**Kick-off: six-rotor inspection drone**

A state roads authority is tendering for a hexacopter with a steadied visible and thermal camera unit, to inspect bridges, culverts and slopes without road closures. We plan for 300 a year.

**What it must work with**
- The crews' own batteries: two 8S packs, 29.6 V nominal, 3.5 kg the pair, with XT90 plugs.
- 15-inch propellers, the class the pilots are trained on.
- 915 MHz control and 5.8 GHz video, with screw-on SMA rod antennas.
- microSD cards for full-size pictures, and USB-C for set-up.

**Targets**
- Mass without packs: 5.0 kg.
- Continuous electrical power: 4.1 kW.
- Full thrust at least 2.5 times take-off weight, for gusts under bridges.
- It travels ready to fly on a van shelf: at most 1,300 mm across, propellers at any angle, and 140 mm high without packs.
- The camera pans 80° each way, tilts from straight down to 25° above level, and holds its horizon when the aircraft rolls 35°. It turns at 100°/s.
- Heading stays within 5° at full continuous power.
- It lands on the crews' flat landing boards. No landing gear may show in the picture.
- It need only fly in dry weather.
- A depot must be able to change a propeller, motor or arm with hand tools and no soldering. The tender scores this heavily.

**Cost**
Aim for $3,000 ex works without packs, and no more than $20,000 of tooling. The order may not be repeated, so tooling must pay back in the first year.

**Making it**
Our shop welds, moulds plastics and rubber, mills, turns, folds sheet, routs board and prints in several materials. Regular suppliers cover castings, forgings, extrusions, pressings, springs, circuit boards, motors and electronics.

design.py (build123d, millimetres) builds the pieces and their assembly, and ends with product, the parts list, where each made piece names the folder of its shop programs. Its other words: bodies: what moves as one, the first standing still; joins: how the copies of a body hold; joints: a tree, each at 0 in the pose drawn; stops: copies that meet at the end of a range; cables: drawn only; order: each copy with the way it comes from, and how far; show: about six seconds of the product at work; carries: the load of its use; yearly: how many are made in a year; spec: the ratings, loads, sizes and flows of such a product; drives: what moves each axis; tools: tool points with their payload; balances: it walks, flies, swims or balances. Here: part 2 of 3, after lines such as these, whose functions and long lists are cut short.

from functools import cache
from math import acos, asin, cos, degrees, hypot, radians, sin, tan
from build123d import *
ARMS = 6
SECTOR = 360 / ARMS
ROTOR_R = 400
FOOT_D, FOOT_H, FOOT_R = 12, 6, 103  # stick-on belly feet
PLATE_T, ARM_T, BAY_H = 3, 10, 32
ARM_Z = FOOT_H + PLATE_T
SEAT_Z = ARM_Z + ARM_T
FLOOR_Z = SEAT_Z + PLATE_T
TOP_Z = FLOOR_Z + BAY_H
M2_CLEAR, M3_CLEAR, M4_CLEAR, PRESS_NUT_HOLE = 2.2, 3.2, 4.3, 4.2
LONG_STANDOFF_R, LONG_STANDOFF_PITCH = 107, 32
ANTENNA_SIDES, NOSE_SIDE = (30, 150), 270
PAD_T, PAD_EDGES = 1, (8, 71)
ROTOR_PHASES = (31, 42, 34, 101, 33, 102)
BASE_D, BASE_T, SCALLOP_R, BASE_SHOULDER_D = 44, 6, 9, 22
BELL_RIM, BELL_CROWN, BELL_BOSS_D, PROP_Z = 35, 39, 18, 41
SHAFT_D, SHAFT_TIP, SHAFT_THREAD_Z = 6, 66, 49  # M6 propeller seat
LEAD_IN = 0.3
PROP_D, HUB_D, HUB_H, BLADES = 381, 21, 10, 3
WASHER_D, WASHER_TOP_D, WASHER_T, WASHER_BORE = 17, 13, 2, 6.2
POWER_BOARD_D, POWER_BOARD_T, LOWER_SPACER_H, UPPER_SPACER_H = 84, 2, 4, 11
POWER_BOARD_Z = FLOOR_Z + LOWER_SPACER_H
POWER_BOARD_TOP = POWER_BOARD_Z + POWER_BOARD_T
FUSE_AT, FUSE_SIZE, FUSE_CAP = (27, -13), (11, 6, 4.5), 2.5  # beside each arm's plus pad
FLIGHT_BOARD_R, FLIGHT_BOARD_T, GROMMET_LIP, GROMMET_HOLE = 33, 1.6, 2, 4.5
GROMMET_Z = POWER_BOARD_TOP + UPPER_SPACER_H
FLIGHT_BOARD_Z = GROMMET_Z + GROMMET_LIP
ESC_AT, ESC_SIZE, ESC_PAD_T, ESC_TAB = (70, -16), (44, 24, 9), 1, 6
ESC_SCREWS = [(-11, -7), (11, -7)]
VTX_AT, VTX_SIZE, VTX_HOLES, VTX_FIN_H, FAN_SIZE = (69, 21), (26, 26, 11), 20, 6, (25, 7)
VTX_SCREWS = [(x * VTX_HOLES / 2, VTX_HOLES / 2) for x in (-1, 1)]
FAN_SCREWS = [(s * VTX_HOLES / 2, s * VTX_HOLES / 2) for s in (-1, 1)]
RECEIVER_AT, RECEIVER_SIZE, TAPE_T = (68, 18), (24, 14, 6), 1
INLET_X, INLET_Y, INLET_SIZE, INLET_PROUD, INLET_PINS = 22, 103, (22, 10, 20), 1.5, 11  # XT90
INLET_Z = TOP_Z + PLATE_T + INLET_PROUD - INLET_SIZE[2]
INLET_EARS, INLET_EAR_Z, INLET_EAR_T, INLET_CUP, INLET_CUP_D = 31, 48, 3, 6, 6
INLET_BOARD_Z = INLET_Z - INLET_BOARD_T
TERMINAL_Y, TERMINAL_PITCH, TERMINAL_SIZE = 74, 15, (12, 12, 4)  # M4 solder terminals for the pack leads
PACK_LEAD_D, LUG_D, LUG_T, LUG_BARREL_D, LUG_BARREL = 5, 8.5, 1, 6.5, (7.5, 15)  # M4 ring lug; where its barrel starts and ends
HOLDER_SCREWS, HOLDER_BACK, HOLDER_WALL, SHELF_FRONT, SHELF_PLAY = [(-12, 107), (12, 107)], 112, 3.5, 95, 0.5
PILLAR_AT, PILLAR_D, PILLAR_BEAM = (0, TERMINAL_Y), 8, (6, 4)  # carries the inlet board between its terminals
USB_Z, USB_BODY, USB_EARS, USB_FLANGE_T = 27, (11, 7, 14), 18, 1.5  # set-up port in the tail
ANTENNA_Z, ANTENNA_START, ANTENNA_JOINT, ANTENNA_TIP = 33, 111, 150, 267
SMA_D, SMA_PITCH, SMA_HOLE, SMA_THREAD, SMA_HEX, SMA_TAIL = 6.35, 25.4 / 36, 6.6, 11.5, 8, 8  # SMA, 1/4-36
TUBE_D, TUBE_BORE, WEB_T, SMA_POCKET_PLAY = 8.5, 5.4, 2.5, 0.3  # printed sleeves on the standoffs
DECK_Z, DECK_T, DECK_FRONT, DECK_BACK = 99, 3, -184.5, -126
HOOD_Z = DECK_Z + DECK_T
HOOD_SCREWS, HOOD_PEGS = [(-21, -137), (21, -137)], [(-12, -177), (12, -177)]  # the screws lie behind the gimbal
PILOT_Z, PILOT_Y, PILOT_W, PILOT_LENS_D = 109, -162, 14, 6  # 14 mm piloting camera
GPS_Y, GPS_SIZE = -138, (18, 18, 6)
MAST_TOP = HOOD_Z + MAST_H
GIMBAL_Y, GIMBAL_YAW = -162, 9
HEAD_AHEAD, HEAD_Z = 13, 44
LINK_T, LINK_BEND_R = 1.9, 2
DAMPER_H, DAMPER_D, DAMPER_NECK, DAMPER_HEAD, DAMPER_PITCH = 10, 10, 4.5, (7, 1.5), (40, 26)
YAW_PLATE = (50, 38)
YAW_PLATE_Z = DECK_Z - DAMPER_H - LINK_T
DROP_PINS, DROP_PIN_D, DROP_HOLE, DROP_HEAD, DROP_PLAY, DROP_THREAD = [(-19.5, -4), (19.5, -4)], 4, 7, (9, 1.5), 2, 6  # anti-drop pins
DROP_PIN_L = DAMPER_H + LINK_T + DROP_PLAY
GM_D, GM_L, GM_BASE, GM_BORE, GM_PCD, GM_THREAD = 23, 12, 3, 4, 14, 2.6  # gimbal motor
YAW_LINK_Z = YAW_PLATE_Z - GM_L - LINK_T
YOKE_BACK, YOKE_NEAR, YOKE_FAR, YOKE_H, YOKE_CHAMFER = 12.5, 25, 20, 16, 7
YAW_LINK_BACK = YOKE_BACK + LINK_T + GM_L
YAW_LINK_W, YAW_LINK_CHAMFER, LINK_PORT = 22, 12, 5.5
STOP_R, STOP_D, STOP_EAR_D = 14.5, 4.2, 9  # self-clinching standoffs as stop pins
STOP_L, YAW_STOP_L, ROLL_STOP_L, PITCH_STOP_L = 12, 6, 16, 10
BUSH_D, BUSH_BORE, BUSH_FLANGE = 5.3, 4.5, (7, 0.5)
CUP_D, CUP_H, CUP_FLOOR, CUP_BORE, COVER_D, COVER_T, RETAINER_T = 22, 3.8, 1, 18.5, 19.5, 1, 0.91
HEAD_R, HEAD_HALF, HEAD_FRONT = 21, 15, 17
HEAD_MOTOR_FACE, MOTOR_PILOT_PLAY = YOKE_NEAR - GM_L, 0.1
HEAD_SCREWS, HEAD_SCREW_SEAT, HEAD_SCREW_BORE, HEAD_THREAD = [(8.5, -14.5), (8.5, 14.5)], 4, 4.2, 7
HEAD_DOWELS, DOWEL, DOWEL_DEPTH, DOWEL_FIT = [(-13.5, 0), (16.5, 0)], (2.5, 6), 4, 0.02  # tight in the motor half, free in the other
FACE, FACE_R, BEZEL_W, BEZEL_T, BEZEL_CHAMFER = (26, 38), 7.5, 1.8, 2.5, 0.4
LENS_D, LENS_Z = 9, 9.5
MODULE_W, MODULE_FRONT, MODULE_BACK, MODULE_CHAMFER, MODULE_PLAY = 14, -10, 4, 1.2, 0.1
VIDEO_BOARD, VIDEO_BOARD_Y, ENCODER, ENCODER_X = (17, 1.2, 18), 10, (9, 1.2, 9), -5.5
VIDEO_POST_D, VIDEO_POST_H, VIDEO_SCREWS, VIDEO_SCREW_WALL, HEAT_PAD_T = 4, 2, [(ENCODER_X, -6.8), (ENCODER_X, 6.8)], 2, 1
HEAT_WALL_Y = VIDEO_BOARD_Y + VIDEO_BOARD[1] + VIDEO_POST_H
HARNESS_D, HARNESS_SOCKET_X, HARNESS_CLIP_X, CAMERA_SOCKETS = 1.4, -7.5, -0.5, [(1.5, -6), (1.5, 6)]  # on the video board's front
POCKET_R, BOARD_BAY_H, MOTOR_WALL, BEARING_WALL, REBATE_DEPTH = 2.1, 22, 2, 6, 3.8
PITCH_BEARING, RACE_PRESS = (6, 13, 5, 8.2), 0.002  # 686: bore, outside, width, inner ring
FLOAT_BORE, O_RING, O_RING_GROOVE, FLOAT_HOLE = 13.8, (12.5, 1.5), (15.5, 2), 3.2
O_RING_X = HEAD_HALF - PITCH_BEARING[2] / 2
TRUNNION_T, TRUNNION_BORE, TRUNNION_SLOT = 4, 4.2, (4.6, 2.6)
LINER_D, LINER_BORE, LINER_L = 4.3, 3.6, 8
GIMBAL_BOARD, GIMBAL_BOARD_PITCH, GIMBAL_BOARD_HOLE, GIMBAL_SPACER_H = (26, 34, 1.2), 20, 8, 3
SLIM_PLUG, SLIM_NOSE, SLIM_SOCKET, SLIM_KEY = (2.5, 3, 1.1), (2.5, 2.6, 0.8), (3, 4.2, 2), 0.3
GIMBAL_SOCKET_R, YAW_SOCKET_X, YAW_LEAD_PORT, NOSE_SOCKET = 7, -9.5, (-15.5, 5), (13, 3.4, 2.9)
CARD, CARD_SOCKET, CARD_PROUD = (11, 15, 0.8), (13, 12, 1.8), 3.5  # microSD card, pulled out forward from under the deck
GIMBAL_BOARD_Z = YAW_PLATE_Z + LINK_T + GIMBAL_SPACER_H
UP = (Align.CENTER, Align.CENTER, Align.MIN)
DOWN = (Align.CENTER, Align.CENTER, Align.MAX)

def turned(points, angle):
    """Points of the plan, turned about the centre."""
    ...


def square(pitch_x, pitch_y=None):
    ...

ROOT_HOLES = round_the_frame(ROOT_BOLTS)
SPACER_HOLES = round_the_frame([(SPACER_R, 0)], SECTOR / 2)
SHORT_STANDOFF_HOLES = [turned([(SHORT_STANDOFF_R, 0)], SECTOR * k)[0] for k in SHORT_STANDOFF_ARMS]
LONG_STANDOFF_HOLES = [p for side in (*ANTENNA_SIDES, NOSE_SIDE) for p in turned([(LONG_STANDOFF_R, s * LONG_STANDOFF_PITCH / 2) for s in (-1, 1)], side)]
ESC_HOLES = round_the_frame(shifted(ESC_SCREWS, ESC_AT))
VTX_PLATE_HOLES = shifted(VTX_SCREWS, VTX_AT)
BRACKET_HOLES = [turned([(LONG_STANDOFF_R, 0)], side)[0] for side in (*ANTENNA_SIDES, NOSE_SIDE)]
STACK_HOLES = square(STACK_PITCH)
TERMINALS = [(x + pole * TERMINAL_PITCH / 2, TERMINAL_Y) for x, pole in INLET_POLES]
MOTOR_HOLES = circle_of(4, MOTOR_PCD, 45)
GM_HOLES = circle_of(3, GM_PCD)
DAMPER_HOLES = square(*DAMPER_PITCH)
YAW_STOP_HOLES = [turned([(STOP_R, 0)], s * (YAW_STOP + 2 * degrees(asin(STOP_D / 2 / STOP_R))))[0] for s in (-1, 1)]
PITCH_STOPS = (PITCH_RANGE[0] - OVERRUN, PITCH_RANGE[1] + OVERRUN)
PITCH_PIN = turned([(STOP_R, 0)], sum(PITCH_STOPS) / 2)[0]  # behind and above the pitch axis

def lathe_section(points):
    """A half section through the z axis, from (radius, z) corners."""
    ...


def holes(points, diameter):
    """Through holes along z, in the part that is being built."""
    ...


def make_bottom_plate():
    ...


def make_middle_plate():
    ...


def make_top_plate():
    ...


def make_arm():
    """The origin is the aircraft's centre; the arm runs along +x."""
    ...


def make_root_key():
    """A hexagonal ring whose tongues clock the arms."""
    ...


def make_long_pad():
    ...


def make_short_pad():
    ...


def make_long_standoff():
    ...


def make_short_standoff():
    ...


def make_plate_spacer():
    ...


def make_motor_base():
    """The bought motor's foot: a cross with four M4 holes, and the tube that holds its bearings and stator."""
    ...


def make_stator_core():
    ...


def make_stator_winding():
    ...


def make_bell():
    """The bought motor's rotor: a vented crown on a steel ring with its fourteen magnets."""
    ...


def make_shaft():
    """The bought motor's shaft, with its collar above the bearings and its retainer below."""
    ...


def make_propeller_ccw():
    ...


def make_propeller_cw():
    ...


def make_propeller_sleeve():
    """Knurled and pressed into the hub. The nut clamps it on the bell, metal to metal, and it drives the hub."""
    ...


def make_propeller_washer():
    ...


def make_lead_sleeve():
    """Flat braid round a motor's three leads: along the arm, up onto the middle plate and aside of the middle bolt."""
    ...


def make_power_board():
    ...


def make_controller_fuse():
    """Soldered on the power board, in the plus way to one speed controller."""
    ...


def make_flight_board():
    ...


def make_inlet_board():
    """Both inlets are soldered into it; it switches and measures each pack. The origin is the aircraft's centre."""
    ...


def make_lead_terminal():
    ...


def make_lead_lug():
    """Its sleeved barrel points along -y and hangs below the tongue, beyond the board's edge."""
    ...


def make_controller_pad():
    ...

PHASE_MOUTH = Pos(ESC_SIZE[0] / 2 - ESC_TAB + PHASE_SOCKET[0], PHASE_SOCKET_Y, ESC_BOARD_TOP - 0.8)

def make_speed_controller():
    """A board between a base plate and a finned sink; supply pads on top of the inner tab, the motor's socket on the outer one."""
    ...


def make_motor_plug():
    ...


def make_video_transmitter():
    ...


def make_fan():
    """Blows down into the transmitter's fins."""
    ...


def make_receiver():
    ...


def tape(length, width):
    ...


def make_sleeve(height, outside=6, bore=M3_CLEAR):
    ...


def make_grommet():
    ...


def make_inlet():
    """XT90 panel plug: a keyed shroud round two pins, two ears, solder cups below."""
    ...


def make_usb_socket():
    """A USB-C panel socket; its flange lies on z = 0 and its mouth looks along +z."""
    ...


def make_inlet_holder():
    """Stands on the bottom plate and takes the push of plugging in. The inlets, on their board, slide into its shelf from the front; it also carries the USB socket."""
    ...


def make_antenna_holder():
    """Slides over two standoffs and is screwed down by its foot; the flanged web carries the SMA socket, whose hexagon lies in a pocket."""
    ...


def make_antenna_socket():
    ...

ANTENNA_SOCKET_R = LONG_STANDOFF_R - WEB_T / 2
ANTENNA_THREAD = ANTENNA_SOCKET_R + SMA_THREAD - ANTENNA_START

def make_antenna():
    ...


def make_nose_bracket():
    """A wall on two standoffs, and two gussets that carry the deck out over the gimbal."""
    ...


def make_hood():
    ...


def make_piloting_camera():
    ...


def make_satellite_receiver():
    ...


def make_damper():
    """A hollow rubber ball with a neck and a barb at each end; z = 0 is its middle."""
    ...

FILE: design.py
def make_yaw_plate():
    with BuildPart() as plate:
        with BuildSketch():
            RectangleRounded(*YAW_PLATE, 4)
        extrude(amount=LINK_T)
        holes(DAMPER_HOLES, DAMPER_NECK)
        holes(turned(GM_HOLES, -90), M2_CLEAR)
        holes(square(GIMBAL_BOARD_PITCH), 2)
        holes([(0, 0), YAW_LEAD_PORT], LINK_PORT)
        holes(YAW_STOP_HOLES, STOP_D)
        holes(DROP_PINS, DROP_HOLE)
    return plate.part


def drop_pin_outside():
    r, (head, thick) = DROP_PIN_D / 2, DROP_HEAD
    return [(r - LEAD_IN, 0), (r, -LEAD_IN), (r, -DROP_PIN_L), (head / 2, -DROP_PIN_L), (head / 2, -DROP_PIN_L - thick)]


def make_drop_pin():
    """Hangs from the deck through the yaw plate, which it touches only if the dampers give too far; tapped M2."""
    outside = drop_pin_outside()
    bore = [(0, -DROP_THREAD - 1.5), (0.8, -DROP_THREAD - 1), (0.8, -DROP_THREAD), (1, -DROP_THREAD), (1, 0)]
    with BuildPart() as pin:
        revolve(lathe_section([*bore, *outside, (0, outside[-1][1])]), Axis.Z)
    return pin.part


def bent_strip(corners):
    """The edge view of a link: its inner face runs counterclockwise through the corners, its metal lies outside."""
    inner = [Vector(p) for p in corners]
    ways = [(b - a).normalized() for a, b in zip(inner, inner[1:])]
    out = [Vector(w.Y, -w.X) for w in ways]
    outer = [p + (a + b) * (LINK_T / (1 + a.dot(b))) for p, a, b in zip(inner, [out[0]] + out, out + [out[-1]])]
    with BuildSketch() as strip:
        with BuildLine():
            FilletPolyline(*inner, radius=LINK_BEND_R)
            FilletPolyline(*outer, radius=LINK_BEND_R + LINK_T)
            Line(inner[0], outer[0])
            Line(inner[-1], outer[-1])
        make_face()
    return strip.sketch


def motor_seat(plane, diameter, screw_hole=M2_CLEAR):
    """A round end of a link, with three screw holes and a cable hole, in the part that is being built."""
    with Locations(plane):
        Cylinder(diameter / 2, LINK_T, align=UP)
        Cylinder(LINK_PORT / 2, LINK_T, align=UP, mode=Mode.SUBTRACT)
        with Locations(*GM_HOLES):
            Cylinder(screw_hole / 2, LINK_T, align=UP, mode=Mode.SUBTRACT)


def stop_ear(place):
    """An ear with a stop pin's hole, in the link that is being built; the place is the pin's flush end."""
    with Locations(place):
        Cylinder(STOP_EAR_D / 2, LINK_T, align=UP)
        Cylinder(STOP_D / 2, LINK_T, align=UP, mode=Mode.SUBTRACT)


YAW_PIN_PLACE = Pos(STOP_R, 0, YAW_LINK_Z)
ROLL_PIN_PLACE = Pos(0, YAW_LINK_BACK + LINK_T, HEAD_Z - STOP_R) * Rot(90, 0, 0)
PITCH_PIN_PLACE = Pos(YOKE_FAR + LINK_T, PITCH_PIN[0] - HEAD_AHEAD, PITCH_PIN[1]) * Rot(0, -90, 0)
YAW_LINK_CORNERS = [(YAW_LINK_BACK, HEAD_Z), (YAW_LINK_BACK, YAW_LINK_Z - YAW_LINK_CHAMFER), (YAW_LINK_BACK - YAW_LINK_CHAMFER, YAW_LINK_Z), (0, YAW_LINK_Z)]
YAW_LINK_PORT = Plane((0, YAW_LINK_BACK - YAW_LINK_CHAMFER / 2, YAW_LINK_Z - YAW_LINK_CHAMFER / 2), z_dir=(0, 1, 1)).location
YOKE_CORNERS = [(YOKE_FAR, -HEAD_AHEAD), (YOKE_FAR, YOKE_BACK - YOKE_CHAMFER), (YOKE_FAR - YOKE_CHAMFER, YOKE_BACK),
                (YOKE_CHAMFER - YOKE_NEAR, YOKE_BACK), (-YOKE_NEAR, YOKE_BACK - YOKE_CHAMFER), (-YOKE_NEAR, -HEAD_AHEAD)]


def make_yaw_link():
    """From under the yaw motor to behind the roll motor; the z axis is the yaw axis."""
    with BuildPart() as link:
        with BuildSketch(Plane.YZ):
            add(bent_strip(YAW_LINK_CORNERS))
        extrude(amount=YAW_LINK_W / 2, both=True)
        motor_seat(Plane((0, 0, YAW_LINK_Z), x_dir=(0, -1, 0), z_dir=(0, 0, 1)), GM_D)
        motor_seat(Plane((0, YAW_LINK_BACK, HEAD_Z), x_dir=(0, 0, -1), z_dir=(0, 1, 0)), GM_D)
        stop_ear(YAW_PIN_PLACE)
        stop_ear(ROLL_PIN_PLACE)
        with Locations(YAW_LINK_PORT):
            Cylinder(LINK_PORT / 2, 3 * LINK_T, mode=Mode.SUBTRACT)
    return link.part


def make_roll_yoke():
    """A fork round the head; the y axis is the roll axis."""
    with BuildPart() as yoke:
        extrude(bent_strip(YOKE_CORNERS), YOKE_H / 2, both=True)
        motor_seat(Plane((0, YOKE_BACK, 0), x_dir=(0, 0, -1), z_dir=(0, 1, 0)), GM_D)
        motor_seat(Plane((-YOKE_NEAR, -HEAD_AHEAD, 0), x_dir=(0, -1, 0), z_dir=(-1, 0, 0)), CUP_D)
        motor_seat(Plane((YOKE_FAR, -HEAD_AHEAD, 0), x_dir=(0, -1, 0), z_dir=(1, 0, 0)), CUP_D, FLOAT_HOLE)
        stop_ear(PITCH_PIN_PLACE)
    return yoke.part


def make_cable_bush():
    """Lines a cable hole of a link; z = 0 is the face that its flange bears on."""
    with BuildPart() as bush:
        Cylinder(BUSH_D / 2, LINK_T, align=DOWN)
        Cylinder(BUSH_FLANGE[0] / 2, BUSH_FLANGE[1], align=UP)
        Hole(BUSH_BORE / 2)
        fillet(bush.edges().group_by(Axis.Z)[-1].sort_by(SortBy.RADIUS)[0], BUSH_FLANGE[1])
    return bush.part


def make_gimbal_stator():
    """Base with angle sensor, bearing tube and nine wound teeth."""
    with BuildPart() as stator:
        Cylinder(GM_D / 2, GM_BASE, align=UP)
        Cylinder(5, GM_L - GM_THREAD - 0.6, align=UP)
        with Locations((0, 0, 6.1)):
            with PolarLocations(6.9, 9):
                Box(4.4, 3.2, 4.6)
        Hole(3.05)
        with Locations(*GM_HOLES):
            Cylinder(1, GM_THREAD, align=UP, mode=Mode.SUBTRACT)
    return stator.part


def make_gimbal_rotor():
    """Can with its magnets, on a hollow shaft."""
    under = GM_L - GM_THREAD - 0.3
    with BuildPart() as rotor:
        revolve(lathe_section([(GM_BORE / 2, 0.3), (3, 0.3), (3, under), (9.5, under), (9.5, GM_BASE + 0.4), (GM_D / 2, GM_BASE + 0.4),
                               (GM_D / 2, GM_L - 0.6), (GM_D / 2 - 0.6, GM_L), (GM_BORE / 2, GM_L)]), Axis.Z)
        with Locations(*[(x, y, GM_L) for x, y in GM_HOLES]):
            Hole(1, GM_THREAD)
    return rotor.part


def make_pivot_cup():
    """Covers the screws at each end of the pitch axis."""
    r, ledge = CUP_D / 2, CUP_H - COVER_T
    with BuildPart() as cup:
        revolve(lathe_section([(LINK_PORT / 2, 0), (r, 0), (r, CUP_H), (COVER_D / 2 + 0.1, CUP_H), (COVER_D / 2 + 0.1, ledge),
                               (CUP_BORE / 2, ledge), (CUP_BORE / 2, CUP_FLOOR), (LINK_PORT / 2, CUP_FLOOR)]), Axis.Z)
        holes(GM_HOLES, M2_CLEAR)
    return cup.part


def make_pivot_cover():
    with BuildPart() as cover:
        Cylinder(COVER_D / 2, COVER_T, align=UP)
    return cover.part


def make_cover_retainer():
    with BuildPart() as retainer:
        Cylinder(CUP_D / 2, RETAINER_T, align=UP)
        Hole(CUP_BORE / 2 - 0.25)
    return retainer.part


def trunnion_outside():
    r, shoulder = (PITCH_BEARING[0] + RACE_PRESS) / 2, YOKE_FAR - HEAD_HALF
    end = shoulder + PITCH_BEARING[2]
    return [(CUP_D / 2 - LEAD_IN, 0), (CUP_D / 2, LEAD_IN), (CUP_D / 2, TRUNNION_T - LEAD_IN), (CUP_D / 2 - LEAD_IN, TRUNNION_T), (r + 0.8, TRUNNION_T), (r + 0.8, shoulder), (r, shoulder), (r, end - LEAD_IN), (r - LEAD_IN, end)]


def trunnion_slot():
    with BuildSketch() as slot:
        SlotCenterPoint((-CUP_D / 4, 0), (0, 0), TRUNNION_SLOT[0])
    return slot.sketch


def make_trunnion():
    """The head's far pivot; the camera's lead comes in through the slot and the bore."""
    outside = trunnion_outside()
    with BuildPart() as trunnion:
        revolve(lathe_section([(TRUNNION_BORE / 2, 0), *outside, (TRUNNION_BORE / 2, outside[-1][1])]), Axis.Z)
        holes(GM_HOLES, 2)
        extrude(trunnion_slot(), TRUNNION_SLOT[1], mode=Mode.SUBTRACT)
    return trunnion.part


@cache
def head_form():
    """A ball with flat cheeks and an upright snout. x is the pitch axis."""
    with BuildPart() as form:
        Sphere(HEAD_R, rotation=(0, 90, 0))
        with BuildSketch(Plane.XZ):
            RectangleRounded(*FACE, FACE_R)
        extrude(amount=HEAD_FRONT)
        with Locations((0, -HEAD_FRONT, 0)):
            Box(2 * HEAD_HALF, 2 * HEAD_R, 3 * HEAD_R, align=(Align.CENTER, Align.MIN, Align.CENTER), mode=Mode.INTERSECT)
    return form.part


def head_pockets(floor):
    """The pockets in a half's parting face, as (sketch in y and z, depth): camera bay, lens ways, board bay."""
    end = POCKET_R / 3 + MODULE_PLAY  # the bay's round corners clear the cameras' chamfers
    with BuildSketch() as cameras:
        with Locations((MODULE_FRONT, 0)):
            RectangleRounded(MODULE_BACK - MODULE_FRONT + end, 2 * (LENS_Z + end) + MODULE_W, POCKET_R, align=(Align.MIN, Align.CENTER))
    with BuildSketch() as lenses:
        with Locations((MODULE_FRONT + POCKET_R + 0.5, -LENS_Z), (MODULE_FRONT + POCKET_R + 0.5, LENS_Z)):
            RectangleRounded(HEAD_FRONT + MODULE_FRONT + 2 * POCKET_R + 1, LENS_D + 2 * MODULE_PLAY, POCKET_R, align=(Align.MAX, Align.CENTER))
    with BuildSketch() as board:
        with Locations((MODULE_FRONT, 0)):
            RectangleRounded(HEAT_WALL_Y - MODULE_FRONT, BOARD_BAY_H, POCKET_R, align=(Align.MIN, Align.CENTER))
    return [(cameras.sketch, MODULE_W / 2 + MODULE_PLAY), (lenses.sketch, LENS_D / 2 + MODULE_PLAY), (board.sketch, floor)]


def head_half(side, floor):
    """Half of the aluminium shell, which is the cameras' and the encoder's heat sink; side is -1 or 1 along x."""
    with BuildPart() as half:
        add(head_form())
        split(bisect_by=Plane.YZ, keep=Keep.TOP if side > 0 else Keep.BOTTOM)
        for pocket, depth in head_pockets(floor):
            extrude(Plane.YZ * pocket, depth, dir=(side, 0, 0), mode=Mode.SUBTRACT)
        with BuildSketch(Plane.YZ):
            with Locations(*HEAD_DOWELS):
                Circle((DOWEL[0] + side * DOWEL_FIT) / 2)
        extrude(amount=side * DOWEL_DEPTH, mode=Mode.SUBTRACT)
    return half.part


def make_head_motor_half():
    pilot = (GM_D + MOTOR_PILOT_PLAY) / 2
    with BuildPart() as half:
        add(head_half(-1, HEAD_MOTOR_FACE - MOTOR_WALL))
        with Locations(Plane((-HEAD_HALF, 0, 0), x_dir=(0, -1, 0), z_dir=(-1, 0, 0))):
            Hole(pilot, HEAD_HALF - HEAD_MOTOR_FACE)
            Cone(pilot, pilot + LEAD_IN, LEAD_IN, align=DOWN, mode=Mode.SUBTRACT)
            with Locations(*GM_HOLES):
                Hole(M2_CLEAR / 2, HEAD_HALF)
        with Locations(Plane.YZ):
            with Locations(*HEAD_SCREWS):
                CounterBoreHole(0.8, 1, HEAD_THREAD, HEAD_THREAD + 1)
        with Locations(*[Plane((x, HEAD_R, z), z_dir=(0, 1, 0)) for x, z in VIDEO_SCREWS]):
            CounterBoreHole(M2_CLEAR / 2, HEAD_SCREW_BORE / 2, HEAD_R - HEAT_WALL_Y - VIDEO_SCREW_WALL, HEAD_R - HEAT_WALL_Y)
    return half.part


def pitch_rebate():
    """The way of the pitch stop's pin round the far cheek, in y and z; its square ends are the stops."""
    sweep_angle = PITCH_STOPS[1] - PITCH_STOPS[0]
    with BuildSketch() as rebate:
        with BuildLine():
            inner, outer = (CenterArc((0, 0), r, -sweep_angle / 2, sweep_angle) for r in (STOP_R - 0.5, STOP_R + 3.2))
            for end in (0, 1):
                Line(inner @ end, outer @ end)
        make_face()
        offset(amount=STOP_D / 2)
    return rebate.sketch


def make_head_bearing_half():
    with BuildPart() as half:
        add(head_half(1, HEAD_HALF - BEARING_WALL))
        extrude(Plane.YZ.offset(HEAD_HALF) * pitch_rebate(), REBATE_DEPTH, dir=(-1, 0, 0), mode=Mode.SUBTRACT)
        with Locations(Plane.YZ.offset(HEAD_HALF)):
            CounterSinkHole(FLOAT_BORE / 2, FLOAT_BORE / 2 + LEAD_IN, BEARING_WALL, 90)
            with Locations(*HEAD_SCREWS):
                CounterBoreHole(M2_CLEAR / 2, HEAD_SCREW_BORE / 2, HEAD_HALF - HEAD_SCREW_SEAT, HEAD_HALF)
        with Locations(Plane.YZ.offset(O_RING_X)):
            Cylinder(O_RING_GROOVE[0] / 2, O_RING_GROOVE[1], mode=Mode.SUBTRACT)
    return half.part


def make_bezel():
    with BuildPart() as bezel:
        with BuildSketch():
            RectangleRounded(*FACE, FACE_R)
            RectangleRounded(FACE[0] - 2 * BEZEL_W, FACE[1] - 2 * BEZEL_W, FACE_R - BEZEL_W, mode=Mode.SUBTRACT)
        extrude(amount=BEZEL_T)
        chamfer(bezel.faces().sort_by(Axis.Z)[-1].outer_wire().edges(), BEZEL_CHAMFER)
    return bezel.part


def make_face_plate():
    inset = BEZEL_W + 0.15
    with BuildPart() as plate:
        with BuildSketch():
            RectangleRounded(FACE[0] - 2 * inset, FACE[1] - 2 * inset, FACE_R - inset)
        extrude(amount=COVER_T)
        holes([(0, -LENS_Z), (0, LENS_Z)], LENS_D + 0.4)
    return plate.part


def camera_module(glass_d):
    """A sensor block and a lens barrel that looks along -y."""
    reach = HEAD_FRONT + COVER_T + MODULE_FRONT
    with BuildPart() as module:
        Box(MODULE_W, MODULE_BACK - MODULE_FRONT, MODULE_W, align=(Align.CENTER, Align.MIN, Align.CENTER))
        chamfer(module.edges().filter_by(Axis.X), MODULE_CHAMFER)
        Cylinder(LENS_D / 2, reach, rotation=(90, 0, 0), align=UP)
        with Locations(Plane.XZ.offset(reach)):
            Cone(glass_d / 2, LENS_D / 2 - 0.6, 1.2, align=DOWN, mode=Mode.SUBTRACT)
    return module.part


MOTOR_KEY, HARNESS_KEY = 0, -1  # which upper edge of a slim plug is keyed: the harness fits no motor's socket
HARNESS_MOUTH = Pos(HARNESS_SOCKET_X, -SLIM_SOCKET[2] / 2, 0) * Rot(90, 0, 0)
GIMBAL_SOCKET_Z = GIMBAL_BOARD[2] + SLIM_SOCKET[2] / 2
# The gimbal board's mouths for the yaw, roll and pitch motor and the head; the last three face the centre hole
GIMBAL_MOUTHS = [Pos(YAW_SOCKET_X, YAW_LEAD_PORT[1], GIMBAL_SOCKET_Z) * Rot(0, 0, 180), *[Rot(0, 0, angle) * Pos(-GIMBAL_SOCKET_R, 0, GIMBAL_SOCKET_Z) for angle in (270, 0, 180)]]
CARD_PLACE = Pos(0, -GIMBAL_BOARD[1] / 2 - CARD_PROUD, GIMBAL_BOARD[2] + CARD_SOCKET[2] / 2)


def slim_nose(key, grip=0):
    """The keyed part of a slim plug, which goes into its socket along -x."""
    with BuildPart() as nose:
        with BuildSketch(Plane.YZ) as section:
            Rectangle(SLIM_NOSE[1] + grip, SLIM_NOSE[2] + grip)
            chamfer(section.vertices().group_by(Axis.Y)[-1].sort_by(Axis.X)[key], SLIM_KEY)
        extrude(amount=-SLIM_NOSE[0])
    return nose.part


def make_slim_plug(key):
    with BuildPart() as plug:
        Box(*SLIM_PLUG, align=(Align.MIN, Align.CENTER, Align.CENTER))
        add(slim_nose(key, 0.04))
    return plug.part


def slim_socket(mouth, key):
    """A socket on the board that is being built."""
    with Locations(mouth):
        Box(*SLIM_SOCKET, align=(Align.MAX, Align.CENTER, Align.CENTER))
        add(slim_nose(key), mode=Mode.SUBTRACT)


def make_video_board():
    """Its edge lies on the floor of the motor half. Behind: the encoder chip between two threaded posts. In front: the sockets, and a clip that takes the harness's twist."""
    thick, high = VIDEO_BOARD[1], SLIM_SOCKET[2]
    with BuildPart() as board:
        with Locations((MOTOR_WALL - HEAD_MOTOR_FACE, 0, 0)):
            Box(*VIDEO_BOARD, align=(Align.MIN, Align.MIN, Align.CENTER))
        with Locations((ENCODER_X, thick, 0)):
            Box(*ENCODER, align=(Align.CENTER, Align.MIN, Align.CENTER))
        with Locations(*[Plane((x, thick + VIDEO_POST_H, z), z_dir=(0, 1, 0)) for x, z in VIDEO_SCREWS]):
            Cylinder(VIDEO_POST_D / 2, VIDEO_POST_H, align=DOWN)
            Hole(1, thick + VIDEO_POST_H)
        slim_socket(HARNESS_MOUTH, HARNESS_KEY)
        with Locations((HARNESS_CLIP_X, -high, 0)):
            Box(2, high, HARNESS_D + 0.8, align=(Align.CENTER, Align.MIN, Align.CENTER))
            Box(2, (high + HARNESS_D) / 2, HARNESS_D, align=(Align.CENTER, Align.MIN, Align.CENTER), mode=Mode.SUBTRACT)
        with Locations(*[(x, 0, z) for x, z in CAMERA_SOCKETS]):
            Box(7, 1, 2.5, align=(Align.CENTER, Align.MAX, Align.CENTER))
    return board.part


def make_heat_pad():
    """As it is before the screws squeeze it."""
    with BuildPart() as pad:
        Box(ENCODER[0], HEAT_PAD_T, ENCODER[2], align=(Align.CENTER, Align.MIN, Align.CENTER))
    return pad.part


def make_memory_card(grip=0.04):
    """microSD, 15 x 11."""
    with BuildPart() as card:
        Box(CARD[0] + grip, CARD[1], CARD[2] + grip, align=(Align.CENTER, Align.MIN, Align.CENTER))
    return card.part


def make_gimbal_board():
    length, width, thick = GIMBAL_BOARD
    with BuildPart() as board:
        with BuildSketch():
            RectangleRounded(length, width, 2)
        extrude(amount=thick)
        holes(square(GIMBAL_BOARD_PITCH), M2_CLEAR)
        holes([(0, 0)], GIMBAL_BOARD_HOLE)
        for mouth, key in zip(GIMBAL_MOUTHS, (MOTOR_KEY, MOTOR_KEY, MOTOR_KEY, HARNESS_KEY)):
            slim_socket(mouth, key)
        with Locations((0, width / 2, thick)):
            Box(*NOSE_SOCKET, align=(Align.CENTER, Align.MAX, Align.MIN))
        with Locations((0, -width / 2, thick)):
            Box(*CARD_SOCKET, align=(Align.CENTER, Align.MIN, Align.MIN))
        with Locations(CARD_PLACE):
            add(make_memory_card(0), mode=Mode.SUBTRACT)
    return board.part


# ================================================================ standard parts
def socket_screw(d, length, head_d, head_h, key, dome=0.0):
    """ISO 4762, or with a dome ISO 7380."""
    with BuildPart() as screw:
        Cylinder(head_d / 2, head_h, align=UP)
        fillet(screw.edges().group_by(Axis.Z)[-1], dome or d / 12)
        Cylinder(d / 2, length, align=DOWN)
        chamfer(screw.edges().group_by(Axis.Z)[0], 0.12 * d)
        with BuildSketch(Plane.XY.offset(head_h)):
            RegularPolygon(key / 2, 6, major_radius=False)
        extrude(amount=-0.55 * head_h, mode=Mode.SUBTRACT)
    return screw.part


def cap_screw(d, length):
    return socket_screw(d, length, {2: 3.8, 3: 5.5, 4: 7}[d], d, {2: 1.5, 3: 2.5, 4: 3}[d])


def button_screw(length):
    return socket_screw(3, length, 5.7, 1.65, 2, 1.4)


def pan_screw(d, length, pointed=False):
    """ISO 7045, or pointed for plastics."""
    head_d, head_h = {2: (4, 1.6), 2.2: (4.2, 1.8), 2.9: (5.5, 2.4), 3: (5.6, 2.4)}[d]
    tip, point = (0.1 * d, 0.8 * d) if pointed else (0.38 * d, 0.12 * d)
    with BuildPart() as screw:
        revolve(lathe_section([(0, -length), (tip, -length), (d / 2, point - length), (d / 2, 0), (head_d / 2, 0), (head_d / 2, head_h), (0, head_h)]), Axis.Z)
        fillet(screw.edges().group_by(Axis.Z)[-1], head_h / 2)
        with Locations((0, 0, head_h)):
            for turn in (0, 90):
                Box(d, d / 4, head_h / 2, rotation=(0, 0, turn), align=DOWN, mode=Mode.SUBTRACT)
    return screw.part


def hex_nut(d, flats, height, collar=0.0):
    with BuildPart() as nut:
        with BuildSketch():
            RegularPolygon(flats / 2, 6, major_radius=False)
        extrude(amount=height)
        if collar:
            with Locations((0, 0, height)):
                Cone(0.47 * flats, 0.4 * flats, collar, align=UP)
        Hole(d / 2)
    return nut.part


def make_press_nut():
    with BuildPart() as nut:
        Cylinder(3.15, 1.5, align=UP)
        Cylinder(PRESS_NUT_HOLE / 2, 0.9, align=DOWN)
        Hole(1.5)
    return nut.part


def bearing_inner(bore, outside, width, ring):
    return make_sleeve(width, ring, bore)


def bearing_outer(bore, outside, width, ring):
    with BuildPart() as outer:
        Cylinder(outside / 2, width, align=UP)
        chamfer(outer.edges().filter_by(GeomType.CIRCLE), 0.3)
        Hole(ring / 2 + 0.02)
    return outer.part


def make_o_ring():
    with BuildPart() as ring:
        Torus(sum(O_RING) / 2, O_RING[1] / 2)
    return ring.part


def make_dowel():
    with BuildPart() as dowel:
        Cylinder(DOWEL[0] / 2, DOWEL[1], align=UP)
        chamfer(dowel.edges().filter_by(GeomType.CIRCLE), 0.2)
    return dowel.part


def make_foot():
    with BuildPart() as foot:
        Cone(FOOT_D / 2 - 1, FOOT_D / 2, FOOT_H, align=DOWN)
    return foot.part


# ================================================================ places
FLIP = Rot(180, 0, 0)
ARM_PLACES = [Rot(0, 0, SECTOR * k) for k in range(ARMS)]
MOTOR_PLACES = [place * Pos(ROTOR_R, 0, SEAT_Z) for place in ARM_PLACES]
ROTOR_PLACES = [Pos(place.position) * Rot(0, 0, phase) for place, phase in zip(MOTOR_PLACES, ROTOR_PHASES)]

PAD_PLACES = [Pos(x, 0, TOP_Z + PLATE_T) for x in (-PAD_EDGES[1], PAD_EDGES[0])] + [Pos(x, 0, TOP_Z + PLATE_T + PAD_T) * Rot(0, 180, 0) for x in (-PAD_EDGES[0], PAD_EDGES[1])]
ANTENNA_PLACES = [Rot(0, 0, side) * Pos(0, 0, ANTENNA_Z) * Rot(0, 90, 0) for side in ANTENNA_SIDES]
ESC_PLACES = [place * Pos(*ESC_AT, FLOOR_Z + ESC_PAD_T) for place in ARM_PLACES]
FAN_PLACE = Pos(*VTX_AT, FLOOR_Z + VTX_SIZE[2])
USB_PLACE = Pos(0, HOLDER_BACK, USB_Z) * Rot(-90, 0, 0)
RECEIVER_PLACE = ARM_PLACES[2] * Pos(*RECEIVER_AT, FLOOR_Z)
GIMBAL = Pos(0, GIMBAL_Y, 0)
YAW = GIMBAL * Rot(0, 0, GIMBAL_YAW)
ROLL = YAW * Pos(0, 0, HEAD_Z)
HEAD = ROLL * Pos(0, -HEAD_AHEAD, 0)
YAW_MOTOR = Plane((0, 0, YAW_PLATE_Z), x_dir=(0, -1, 0), z_dir=(0, 0, -1)).location
ROLL_MOTOR = ROLL * Plane((0, YAW_LINK_BACK, 0), x_dir=(0, 0, -1), z_dir=(0, -1, 0)).location
PITCH_MOTOR = HEAD * Plane((-YOKE_NEAR, 0, 0), x_dir=(0, -1, 0), z_dir=(1, 0, 0)).location
FAR_PIVOT = HEAD * Plane((YOKE_FAR, 0, 0), x_dir=(0, -1, 0), z_dir=(-1, 0, 0)).location
CUP_PLACES = [place * Pos(0, 0, -LINK_T) * FLIP for place in (PITCH_MOTOR, FAR_PIVOT)]
FACE_PLACE = HEAD * Pos(0, -HEAD_FRONT, 0) * Rot(90, 0, 0)
# The five motor ends that are screwed through a link or the head's wall, each at the face that the screw heads bear on
MOTOR_ENDS = [GIMBAL * YAW_MOTOR * Pos(0, 0, -LINK_T) * FLIP, YAW * YAW_MOTOR * Pos(0, 0, GM_L + LINK_T),
              ROLL_MOTOR * Pos(0, 0, -LINK_T) * FLIP, ROLL_MOTOR * Pos(0, 0, GM_L + LINK_T), PITCH_MOTOR * Pos(0, 0, GM_L + 2)]
BUSH_PLACES = [GIMBAL * Pos(*YAW_LEAD_PORT, YAW_PLATE_Z + LINK_T), *MOTOR_ENDS[:4], YAW * YAW_LINK_PORT * Pos(0, 0, LINK_T)]
BUSH_HOSTS = ("Yaw plate-1", "Yaw plate-1", "Yaw link-1", "Yaw link-1", "Roll yoke-1", "Yaw link-1")
STOP_PLACES = [GIMBAL * Pos(*p, YAW_PLATE_Z + LINK_T) * FLIP for p in YAW_STOP_HOLES]
LUG_PLACES = [Pos(*p, INLET_Z + TERMINAL_SIZE[2]) for p in TERMINALS]
VIDEO_PLACE = HEAD * Pos(0, VIDEO_BOARD_Y, 0)
GIMBAL_BOARD_PLACE = GIMBAL * Pos(0, 0, GIMBAL_BOARD_Z)
MOTOR_PLUG_PLACES = [GIMBAL_BOARD_PLACE * mouth for mouth in GIMBAL_MOUTHS[:3]]
HARNESS_PLUG_PLACES = [VIDEO_PLACE * HARNESS_MOUTH, GIMBAL_BOARD_PLACE * GIMBAL_MOUTHS[3]]

if __name__ == "__main__":
    arm, spacer, press_nut, foot, sleeve = make_arm(), make_plate_spacer(), make_press_nut(), make_foot(), make_lead_sleeve()
    long_standoff, short_standoff, long_pad, short_pad = make_long_standoff(), make_short_standoff(), make_long_pad(), make_short_pad()
    base, core, winding, bell, shaft, motor_plug = make_motor_base(), make_stator_core(), make_stator_winding(), make_bell(), make_shaft(), make_motor_plug()
    ccw, cw, hub_sleeve, washer, propeller_nut = make_propeller_ccw(), make_propeller_cw(), make_propeller_sleeve(), make_propeller_washer(), hex_nut(6, 10, 5.2, 1.8)
    esc, esc_pad, inlet, grommet = make_speed_controller(), make_controller_pad(), make_inlet(), make_grommet()
    controller_fuse = make_controller_fuse()
    lower_spacer, upper_spacer, stack_nut = make_sleeve(LOWER_SPACER_H), hex_nut(3, 5.5, UPPER_SPACER_H), hex_nut(3, 5.5, 2.4, 1.6)
    antenna, antenna_holder, antenna_socket, antenna_nut = make_antenna(), make_antenna_holder(), make_antenna_socket(), hex_nut(SMA_D, SMA_HEX, 2)
    damper, gimbal_stator, gimbal_rotor, cup, cover = make_damper(), make_gimbal_stator(), make_gimbal_rotor(), make_pivot_cup(), make_pivot_cover()
    gimbal_spacer, retainer, bush = make_sleeve(GIMBAL_SPACER_H, 4, M2_CLEAR), make_cover_retainer(), make_cable_bush()
    stop_pin, drop_pin, dowel, head_screw = make_sleeve(STOP_L, STOP_D, 3), make_drop_pin(), make_dowel(), cap_screw(2, 10)
    gimbal_plug, harness_plug, video_screw = make_slim_plug(MOTOR_KEY), make_slim_plug(HARNESS_KEY), cap_screw(2, 5)
    terminal, lug, terminal_screw = make_lead_terminal(), make_lead_lug(), socket_screw(4, 6, 7.6, 2.2, 2.5, 1.9)
    root_bolt, motor_screw, stack_screw = cap_screw(3, 18), cap_screw(4, 16), pan_screw(3, 30)
    spacer_bolt, standoff_screw, standoff_bolt, esc_screw = button_screw(18), button_screw(10), button_screw(25), button_screw(8)
    m2x4, m2x5, m2x6, m2x8, m2x10 = (pan_screw(2, length) for length in (4, 5, 6, 8, 10))
    small_tapping, large_tapping = pan_screw(2.2, 9.5, True), pan_screw(2.9, 9.5, True)

    assembly = Compound(children=[
        Pos(0, 0, FOOT_H) * make_bottom_plate(),  # Bottom plate-1
        Pos(0, 0, SEAT_Z) * make_middle_plate(),  # Middle plate-1
        Pos(0, 0, TOP_Z) * make_top_plate(),  # Top plate-1
        Pos(0, 0, ARM_Z) * make_root_key(),  # Root key-1
        *[place * Pos(0, 0, ARM_Z) * arm for place in ARM_PLACES],  # Arm
        *[place * Pos(FOOT_R, 0, FOOT_H) * foot for place in ARM_PLACES],  # Foot
        *[Pos(*p, ARM_Z) * spacer for p in SPACER_HOLES],  # Plate spacer
        *[Pos(*p, FOOT_H) * FLIP * press_nut for p in ROOT_HOLES + SPACER_HOLES],  # Press nut
        *[Pos(*p, FLOOR_Z) * root_bolt for p in ROOT_HOLES],  # Root bolt
        *[Pos(*p, FLOOR_Z) * spacer_bolt for p in SPACER_HOLES],  # Spacer bolt
        *[Pos(*p, ARM_Z) * long_standoff for p in LONG_STANDOFF_HOLES],  # Long standoff
        *[Pos(*p, FLOOR_Z) * short_standoff for p in SHORT_STANDOFF_HOLES],  # Short standoff
        *[Pos(*p, FOOT_H) * FLIP * standoff_screw for p in LONG_STANDOFF_HOLES],  # Standoff screw
        *[Pos(*p, FOOT_H) * FLIP * standoff_bolt for p in SHORT_STANDOFF_HOLES],  # Standoff bolt
        *[Pos(*p, TOP_Z + PLATE_T) * standoff_screw for p in LONG_STANDOFF_HOLES + SHORT_STANDOFF_HOLES],  # Top plate screw
        *[place * long_pad for place in PAD_PLACES],  # Long grip pad
        *[place * short_pad for place in PAD_PLACES],  # Short grip pad
        *[place * sleeve for place in ARM_PLACES],  # Lead sleeve

        *[place * base for place in MOTOR_PLACES],  # Motor base
        *[place * core for place in MOTOR_PLACES],  # Stator core
        *[place * winding for place in MOTOR_PLACES],  # Stator winding
        *[place * Pos(*p, -ARM_T) * FLIP * motor_screw for place in MOTOR_PLACES for p in MOTOR_HOLES],  # Motor screw
        *[place * shaft for place in ROTOR_PLACES],  # Shaft
        *[place * bell for place in ROTOR_PLACES],  # Bell
        *[place * Pos(0, 0, PROP_Z) * ccw for place in ROTOR_PLACES[0::2]],  # Propeller CCW
        *[place * Pos(0, 0, PROP_Z) * cw for place in ROTOR_PLACES[1::2]],  # Propeller CW
        *[place * Pos(0, 0, PROP_Z) * hub_sleeve for place in ROTOR_PLACES],  # Propeller sleeve
        *[place * Pos(0, 0, PROP_Z + HUB_H) * washer for place in ROTOR_PLACES],  # Propeller washer
        *[place * Pos(0, 0, PROP_Z + HUB_H + WASHER_T) * propeller_nut for place in ROTOR_PLACES],  # Propeller nut

        *[place * Pos(*ESC_AT, FLOOR_Z) * esc_pad for place in ARM_PLACES],  # Controller pad
        *[place * esc for place in ESC_PLACES],  # Speed controller
        *[place * PHASE_MOUTH * motor_plug for place in ESC_PLACES],  # Motor plug
        *[Pos(*p, SEAT_Z) * FLIP * esc_screw for p in ESC_HOLES],  # Controller screw
        *[Pos(*p, SEAT_Z) * FLIP * stack_screw for p in STACK_HOLES],  # Stack screw
        *[Pos(*p, FLOOR_Z) * lower_spacer for p in STACK_HOLES],  # Lower stack spacer
        Pos(0, 0, POWER_BOARD_Z) * make_power_board(),  # Power board-1
        *[place * Pos(*FUSE_AT, POWER_BOARD_TOP) * controller_fuse for place in ARM_PLACES],  # Controller fuse
        *[Pos(*p, POWER_BOARD_TOP) * upper_spacer for p in STACK_HOLES],  # Upper stack spacer
        *[Pos(*p, GROMMET_Z) * grommet for p in STACK_HOLES],  # Grommet
        Pos(0, 0, FLIGHT_BOARD_Z) * make_flight_board(),  # Flight board-1
        *[Pos(*p, FLIGHT_BOARD_Z + FLIGHT_BOARD_T + GROMMET_LIP) * stack_nut for p in STACK_HOLES],  # Stack nut
        Pos(*VTX_AT, FLOOR_Z) * make_video_transmitter(),  # Video transmitter-1
        *[Pos(*p, SEAT_Z) * FLIP * m2x6 for p in VTX_PLATE_HOLES],  # Transmitter screw
        FAN_PLACE * make_fan(),  # Fan-1
        *[FAN_PLACE * Pos(*p, FAN_SIZE[1]) * m2x10 for p in FAN_SCREWS],  # Fan screw
        RECEIVER_PLACE * tape(RECEIVER_SIZE[0] - 2, RECEIVER_SIZE[1] - 2),  # Receiver tape-1
        RECEIVER_PLACE * Pos(0, 0, TAPE_T) * make_receiver(),  # Receiver-1
        make_inlet_holder(),  # Inlet holder-1
        *[Pos(*p, FOOT_H) * FLIP * large_tapping for p in HOLDER_SCREWS + BRACKET_HOLES],  # Holder screw
        *[Pos(x, INLET_Y, INLET_Z) * inlet for x in (INLET_X, -INLET_X)],  # Power inlet
        *[Pos(x + s * INLET_EARS / 2, INLET_Y, INLET_EAR_Z + INLET_EAR_T) * small_tapping for x in (INLET_X, -INLET_X) for s in (-1, 1)],  # Inlet screw
        Pos(0, 0, INLET_BOARD_Z) * make_inlet_board(),  # Inlet board-1
        Pos(*PILLAR_AT, INLET_Z) * large_tapping,  # Inlet board screw-1
        *[Pos(*p, INLET_Z) * terminal for p in TERMINALS],  # Lead terminal
        *[place * lug for place in LUG_PLACES],  # Lead lug
        *[place * Pos(0, 0, LUG_T) * terminal_screw for place in LUG_PLACES],  # Terminal screw
        USB_PLACE * make_usb_socket(),  # USB socket-1
        *[USB_PLACE * Pos(s * USB_EARS / 2, 0, USB_FLANGE_T) * small_tapping for s in (-1, 1)],  # USB screw
        *[Rot(0, 0, side) * Pos(LONG_STANDOFF_R, 0, ARM_Z) * antenna_holder for side in ANTENNA_SIDES],  # Antenna holder
        *[place * Pos(0, 0, ANTENNA_SOCKET_R) * antenna_socket for place in ANTENNA_PLACES],  # Antenna socket
        *[place * Pos(0, 0, ANTENNA_SOCKET_R + WEB_T) * antenna_nut for place in ANTENNA_PLACES],  # Antenna nut
        *[place * Pos(0, 0, ANTENNA_START) * antenna for place in ANTENNA_PLACES],  # Antenna

        make_nose_bracket(),  # Nose bracket-1
        Pos(0, 0, HOOD_Z) * make_hood(),  # Hood-1
        *[Pos(*p, DECK_Z) * FLIP * small_tapping for p in HOOD_SCREWS],  # Hood screw
        Pos(0, PILOT_Y, PILOT_Z) * make_piloting_camera(),  # Piloting camera-1
        *[Pos(s * (PILOT_W / 2 + 2), PILOT_Y, PILOT_Z) * Rot(0, s * 90, 0) * m2x5 for s in (-1, 1)],  # Camera screw
        Pos(0, GPS_Y, MAST_TOP) * tape(GPS_SIZE[0] - 2, GPS_SIZE[1] - 2),  # Satellite tape-1
        Pos(0, GPS_Y, MAST_TOP + TAPE_T) * make_satellite_receiver(),  # Satellite receiver-1

        *[GIMBAL * Pos(*p, DECK_Z - DAMPER_H / 2) * damper for p in DAMPER_HOLES],  # Damper
        GIMBAL * Pos(0, 0, YAW_PLATE_Z) * make_yaw_plate(),  # Yaw plate-1
        *[GIMBAL * Pos(*p, DECK_Z) * drop_pin for p in DROP_PINS],  # Anti-drop pin
        *[GIMBAL * Pos(*p, HOOD_Z) * m2x8 for p in DROP_PINS],  # Anti-drop screw
        *[GIMBAL * Pos(*p, YAW_PLATE_Z + LINK_T) * gimbal_spacer for p in square(GIMBAL_BOARD_PITCH)],  # Gimbal board spacer
        GIMBAL_BOARD_PLACE * make_gimbal_board(),  # Gimbal board-1
        GIMBAL_BOARD_PLACE * CARD_PLACE * make_memory_card(),  # Memory card-1
        *[place * gimbal_plug for place in MOTOR_PLUG_PLACES],  # Gimbal motor plug
        *[place * harness_plug for place in HARNESS_PLUG_PLACES],  # Harness plug
        *[GIMBAL * Pos(*p, GIMBAL_BOARD_Z + GIMBAL_BOARD[2]) * m2x6 for p in square(GIMBAL_BOARD_PITCH)],  # Gimbal board screw
        *[place * gimbal_stator for place in (GIMBAL * YAW_MOTOR, ROLL_MOTOR, PITCH_MOTOR)],  # Gimbal stator
        *[place * gimbal_rotor for place in (YAW * YAW_MOTOR, ROLL_MOTOR, PITCH_MOTOR)],  # Gimbal rotor
        *[end * Pos(*p) * m2x4 for end in MOTOR_ENDS for p in GM_HOLES],  # Gimbal screw
        YAW * make_yaw_link(),  # Yaw link-1
        ROLL * make_roll_yoke(),  # Roll yoke-1
        *[place * stop_pin for place in STOP_PLACES],  # Stop pin
        YAW * YAW_PIN_PLACE * make_sleeve(YAW_STOP_L, STOP_D, 3),  # Yaw stop pin-1
        YAW * ROLL_PIN_PLACE * make_sleeve(ROLL_STOP_L, STOP_D, 3),  # Roll stop pin-1
        ROLL * PITCH_PIN_PLACE * make_sleeve(PITCH_STOP_L, STOP_D, 3),  # Pitch stop pin-1
        *[place * bush for place in BUSH_PLACES],  # Cable bush
        *[place * cup for place in CUP_PLACES],  # Pivot cup
        *[place * Pos(*p, CUP_FLOOR) * m2x5 for place in CUP_PLACES for p in GM_HOLES],  # Pivot screw
        *[place * Pos(0, 0, CUP_H - COVER_T) * cover for place in CUP_PLACES],  # Pivot cover
        *[place * Pos(0, 0, CUP_H) * retainer for place in CUP_PLACES],  # Cover retainer
        FAR_PIVOT * make_trunnion(),  # Trunnion-1
        FAR_PIVOT * Pos(0, 0, TRUNNION_SLOT[1]) * make_sleeve(LINER_L, LINER_D, LINER_BORE),  # Trunnion bush-1
        FAR_PIVOT * Pos(0, 0, YOKE_FAR - HEAD_HALF) * bearing_inner(*PITCH_BEARING),  # Pitch bearing inner-1
        FAR_PIVOT * Pos(0, 0, YOKE_FAR - HEAD_HALF) * bearing_outer(*PITCH_BEARING),  # Pitch bearing outer-1
        HEAD * Pos(O_RING_X, 0, 0) * Rot(0, 90, 0) * make_o_ring(),  # Bearing O-ring-1
        HEAD * make_head_motor_half(),  # Head motor half-1
        HEAD * make_head_bearing_half(),  # Head bearing half-1
        *[HEAD * Pos(-DOWEL[1] / 2, y, z) * Rot(0, 90, 0) * dowel for y, z in HEAD_DOWELS],  # Head dowel
        *[HEAD * Pos(HEAD_SCREW_SEAT, y, z) * Rot(0, 90, 0) * head_screw for y, z in HEAD_SCREWS],  # Head screw
        HEAD * Pos(0, MODULE_FRONT, LENS_Z) * camera_module(3.5),  # Visible camera-1
        HEAD * Pos(0, MODULE_FRONT, -LENS_Z) * camera_module(6),  # Thermal camera-1
        VIDEO_PLACE * make_video_board(),  # Video board-1
        VIDEO_PLACE * Pos(ENCODER_X, VIDEO_BOARD[1] + ENCODER[1], 0) * make_heat_pad(),  # Heat pad-1
        *[HEAD * Pos(x, HEAT_WALL_Y + VIDEO_SCREW_WALL, z) * Rot(-90, 0, 0) * video_screw for x, z in VIDEO_SCREWS],  # Video board screw
        FACE_PLACE * make_bezel(),  # Bezel-1
        FACE_PLACE * make_face_plate(),  # Face plate-1
    ])


# ================================================================ product
def made(folder, material, finish):
    return {"folder": folder, "material": material, "finish": finish}


def bought(name, finish=None, material=None, grams=None, threads=None):
    entry = {"bought": name, "finish": finish, "material": material, "grams": grams, "threads": threads}
    return {key: value for key, value in entry.items() if value}


def thread(d, pitch, start, end, male=False):
    return {"male": male, "d": d, "pitch": pitch, "from": list(start), "to": list(end)}


CARBON_STOCK = "carbon-epoxy plate, twill faces on 0/90 plies, 55 GPa"
# The 45 degree plies stiffen an arm against twisting, to 345 N m/rad. It bends 1.9 mm at full thrust, and rings at 37 Hz up and down and at 83 Hz sideways:
# the rotor meets these at 2200 and 5000 rpm, well to each side of hover, and the controllers step over both speeds. At 3600 rpm, 1.5 g mm shakes a hub by 0.1 g.
ARM_STOCK = "carbon-epoxy plate, twill faces, plies evenly mixed: 4 tenths at 0, 5 at +-45, 1 at 90 degrees; E 58 GPa, G 17 GPa"
CARBON = "phenolic laminate"
CARBON_LOOK, BLACK, ORANGE = "#26272a plastic", "#1c1c1e plastic", "#d9803a paint"
ALUMINIUM, SHEET, ANODISED = "aluminium 6061-T6", "aluminium 5052-H32", "#1b1b1d paint"  # on aluminium, black and orange are dyed anodising
NON_MAGNETIC = "stainless steel"  # A4, for the screws round the compass
MOTOR = "brushless outrunner motor 4220, 380 rpm/V, 33.6 V 1500 W, balanced, with bearings and M6 shaft"
# The gimbal's motors work under the compass, so they have no encoder magnet: their sensors read the rotor's own poles inside its steel can, and each axis finds its zero at a stop
GIMBAL_MOTOR = "hollow-shaft brushless gimbal motor 23 x 12 with bearings, steel can and linear Hall encoder, 12 V 4 W"

PIECES = {
    "Bottom plate": made("bottom_plate", CARBON, CARBON_LOOK),
    "Middle plate": made("middle_plate", CARBON, CARBON_LOOK),
    "Top plate": made("top_plate", CARBON, CARBON_LOOK),
    "Root key": made("root_key", CARBON, CARBON_LOOK),
    "Arm": made("arm", CARBON, CARBON_LOOK),
    "Plate spacer": made("plate_spacer", ALUMINIUM, "aluminium"),
    "Long standoff": made("long_standoff", ALUMINIUM, ANODISED),
    "Short standoff": made("short_standoff", ALUMINIUM, ANODISED),
    "Long grip pad": made("long_grip_pad", "rubber EPDM", "black rubber"),
    "Short grip pad": made("short_grip_pad", "rubber EPDM", "black rubber"),
    "Propeller CCW": made("propeller_ccw", "PA6-GF30", "#242325 plastic"),
    "Propeller CW": made("propeller_cw", "PA6-GF30", "#242325 plastic"),
    "Propeller sleeve": made("propeller_sleeve", ALUMINIUM, "aluminium"),
    "Propeller washer": made("propeller_washer", ALUMINIUM, ANODISED),
    "Controller pad": made("controller_pad", "phenolic laminate", BLACK),
    "Power board": made("power_board", "FR4", "black plastic"),
    "Flight board": made("flight_board", "FR4", "black plastic"),
    "Inlet board": made("inlet_board", "FR4", "black plastic"),
    "Inlet holder": made("inlet_holder", "PA12", BLACK),
    "Antenna holder": made("antenna_holder", "PA12", BLACK),
    "Nose bracket": made("nose_bracket", "PA12", BLACK),
    "Hood": made("hood", "PA12", BLACK),
    "Yaw plate": made("yaw_plate", SHEET, ANODISED),
    "Anti-drop pin": made("drop_pin", ALUMINIUM, ANODISED),
    "Yaw link": made("yaw_link", SHEET, ANODISED),
    "Roll yoke": made("roll_yoke", SHEET, ANODISED),
    "Pivot cup": made("pivot_cup", ALUMINIUM, ANODISED),
    "Cover retainer": made("cover_retainer", SHEET, ORANGE),
    "Pivot cover": made("pivot_cover", "acrylic", BLACK),
    "Trunnion": made("trunnion", ALUMINIUM, ANODISED),
    "Head motor half": made("head_motor_half", ALUMINIUM, ANODISED),
    "Head bearing half": made("head_bearing_half", ALUMINIUM, ANODISED),
    "Bezel": made("bezel", ALUMINIUM, ORANGE),
    "Face plate": made("face_plate", "acrylic", "#333338 plastic"),

    "Motor base": bought(MOTOR, ANODISED, "aluminium", 33, [thread(4, 0.7, (x, y, 0), (x, y, BASE_T)) for x, y in MOTOR_HOLES]),
    "Stator core": bought(MOTOR, "steel", "electrical steel M270-35A", 95),
    "Stator winding": bought(MOTOR, "copper", "copper", 62),
    "Bell": bought(MOTOR, ANODISED, "aluminium", 102),
    "Shaft": bought(MOTOR, "stainless steel", "stainless steel 420", 17, [thread(SHAFT_D, 1, (0, 0, SHAFT_THREAD_Z), (0, 0, SHAFT_TIP), True)]),
    "Motor plug": bought("keyed three-pole bullet plug MR60, 60 A", BLACK, "PA6", 4),
    "Pitch bearing outer": bought("BEARING 686"),
    "Pitch bearing inner": bought("BEARING 686"),
    "Bearing O-ring": bought("ORING 12.5x1.5"),
    "Lead sleeve": bought("flat braided cable sleeve 12 mm, self-adhesive", "#202022 plastic", "fabric", 3),
    "Speed controller": bought("brushless speed controller 80 A, 8S 33.6 V, with heat sinks, current telemetry and MR60 socket", ANODISED, "aluminium", 32, [thread(3, 0.5, (x, y, 0), (x, y, 5)) for x, y in ESC_SCREWS]),
    "Controller fuse": bought("surface-mount fuse 60 A, 60 V DC", "#d8d4c8 plastic", "PBT-GF30", 1),
    "Video transmitter": bought("video transmitter 5.8 GHz, 12 V 8 W, finned, with fan outlet", ANODISED, "aluminium", 16,
                                [thread(2, 0.4, (x, y, 0), (x, y, 4)) for x, y in VTX_SCREWS] + [thread(2, 0.4, (x, y, VTX_SIZE[2]), (x, y, VTX_SIZE[2] - 4)) for x, y in FAN_SCREWS]),
    "Fan": bought("fan 25 x 25 x 7, 5 V 0.5 W", BLACK, "PBT-GF30", 5),
    "USB socket": bought("USB-C panel socket with 100 mm lead to a slim micro-USB plug", BLACK, "PVC", 6),
    "Receiver": bought("radio control receiver 915 MHz, 5 V 0.5 W", BLACK, "ABS", 4),
    "Satellite receiver": bought("GNSS module 18 x 18 with patch antenna, 5 V 0.25 W, and built-in three-axis compass on a 3.3 V I2C lead", "#b8a58c plastic", "FR4", 6),
    "Receiver tape": bought("double-sided foam tape 22 x 12 x 1", "grey rubber", "foam", 0.1),
    "Satellite tape": bought("double-sided foam tape 16 x 16 x 1", "grey rubber", "foam", 0.1),
    "Piloting camera": bought("FPV camera 14 mm, 5 V 0.6 W", BLACK, "ABS", 4, [thread(2, 0.4, (s * PILOT_W / 2, 0, 0), (s * (PILOT_W / 2 - 3.5), 0, 0)) for s in (-1, 1)]),
    "Power inlet": bought("XT90 panel plug, 90 A", "#f2b81c plastic", "PA6", 12),
    "Lead terminal": bought("solder terminal M4, eight pins, 85 A lasting", "steel", "brass", 4.5, [thread(4, 0.7, (0, 0, 0), (0, 0, TERMINAL_SIZE[2]))]),
    "Lead lug": bought("crimp ring lug M4 for 10 AWG, sleeved", "copper", "copper", 1.5),
    "Antenna": bought("rod antenna 915 MHz / 5.8 GHz, SMA", BLACK, "TPU", 18, [thread(SMA_D, SMA_PITCH, (0, 0, 0), (0, 0, ANTENNA_THREAD))]),  # one for each band, alike outside
    "Antenna socket": bought("SMA bulkhead socket 1/4-36", "brass", "brass", 3, [thread(SMA_D, SMA_PITCH, (0, 0, 0), (0, 0, SMA_THREAD), True)]),
    "Antenna nut": bought("SMA panel nut 1/4-36", "brass", "brass", 0.4, [thread(SMA_D, SMA_PITCH, (0, 0, 0), (0, 0, 2))]),
    "Lower stack spacer": bought("nylon spacer 3.2 x 6 x 4", BLACK, "PA6", 0.1),
    "Upper stack spacer": bought("nylon hexagon standoff M3 x 11, threaded through", BLACK, "PA6", 0.25, [thread(3, 0.5, (0, 0, 0), (0, 0, UPPER_SPACER_H))]),
    "Gimbal board spacer": bought("nylon spacer 2.2 x 4 x 3", BLACK, "PA6", 0.03),
    "Grommet": bought("silicone board grommet M3", "#3060b0 rubber", "silicone", 0.15),
    "Cable bush": bought("flanged nylon cable bushing 4.5 x 5.3", BLACK, "PA6", 0.03),
    "Trunnion bush": bought("silicone cable sleeve 3.6 x 4.3 x 8", "white rubber", "silicone", 0.04),
    "Damper": bought("silicone damper ball 10 mm", "#55565a rubber", "silicone", 0.6),
    "Gimbal stator": bought(GIMBAL_MOTOR, ANODISED, "aluminium", 9, [thread(2, 0.4, (x, y, 0), (x, y, GM_THREAD)) for x, y in GM_HOLES]),
    "Gimbal rotor": bought(GIMBAL_MOTOR, "#2a2a2c paint", "aluminium", 7, [thread(2, 0.4, (x, y, GM_L), (x, y, GM_L - GM_THREAD)) for x, y in GM_HOLES]),
    "Gimbal board": bought("three-axis gimbal controller module with USB 2.0 camera port and microSD recorder, 12 V 15 W", "#14301c plastic", "FR4", 5),
    "Memory card": bought("microSD card 128 GB", BLACK, "ABS", 0.25),
    "Gimbal motor plug": bought("ten-way micro-coaxial plug, 0.25 pitch, keyed left", "steel", "PBT-GF30", 0.03),
    "Harness plug": bought("ten-way micro-coaxial plug, 0.25 pitch, keyed right", "steel", "PBT-GF30", 0.03),
    "Visible camera": bought("camera module 20 MP, 3.3 V 0.8 W", "#0c0c10 plastic", "aluminium", 7),
    "Thermal camera": bought("thermal camera module 256 x 192, 3.3 V 0.4 W", "#17151c plastic", "aluminium", 7),
    "Video board": bought("video encoder module with USB 2.0 and composite outputs and inertial sensor, 12 V 1.5 W", "#14301c plastic", "FR4", 2,
                          [thread(2, 0.4, (x, 0, z), (x, VIDEO_BOARD[1] + VIDEO_POST_H, z)) for x, z in VIDEO_SCREWS]),
    "Heat pad": bought("soft acrylic thermal gap pad 9 x 9 x 1, adhesive on one side, 3 W/mK", "grey rubber", "rubber", 0.15),
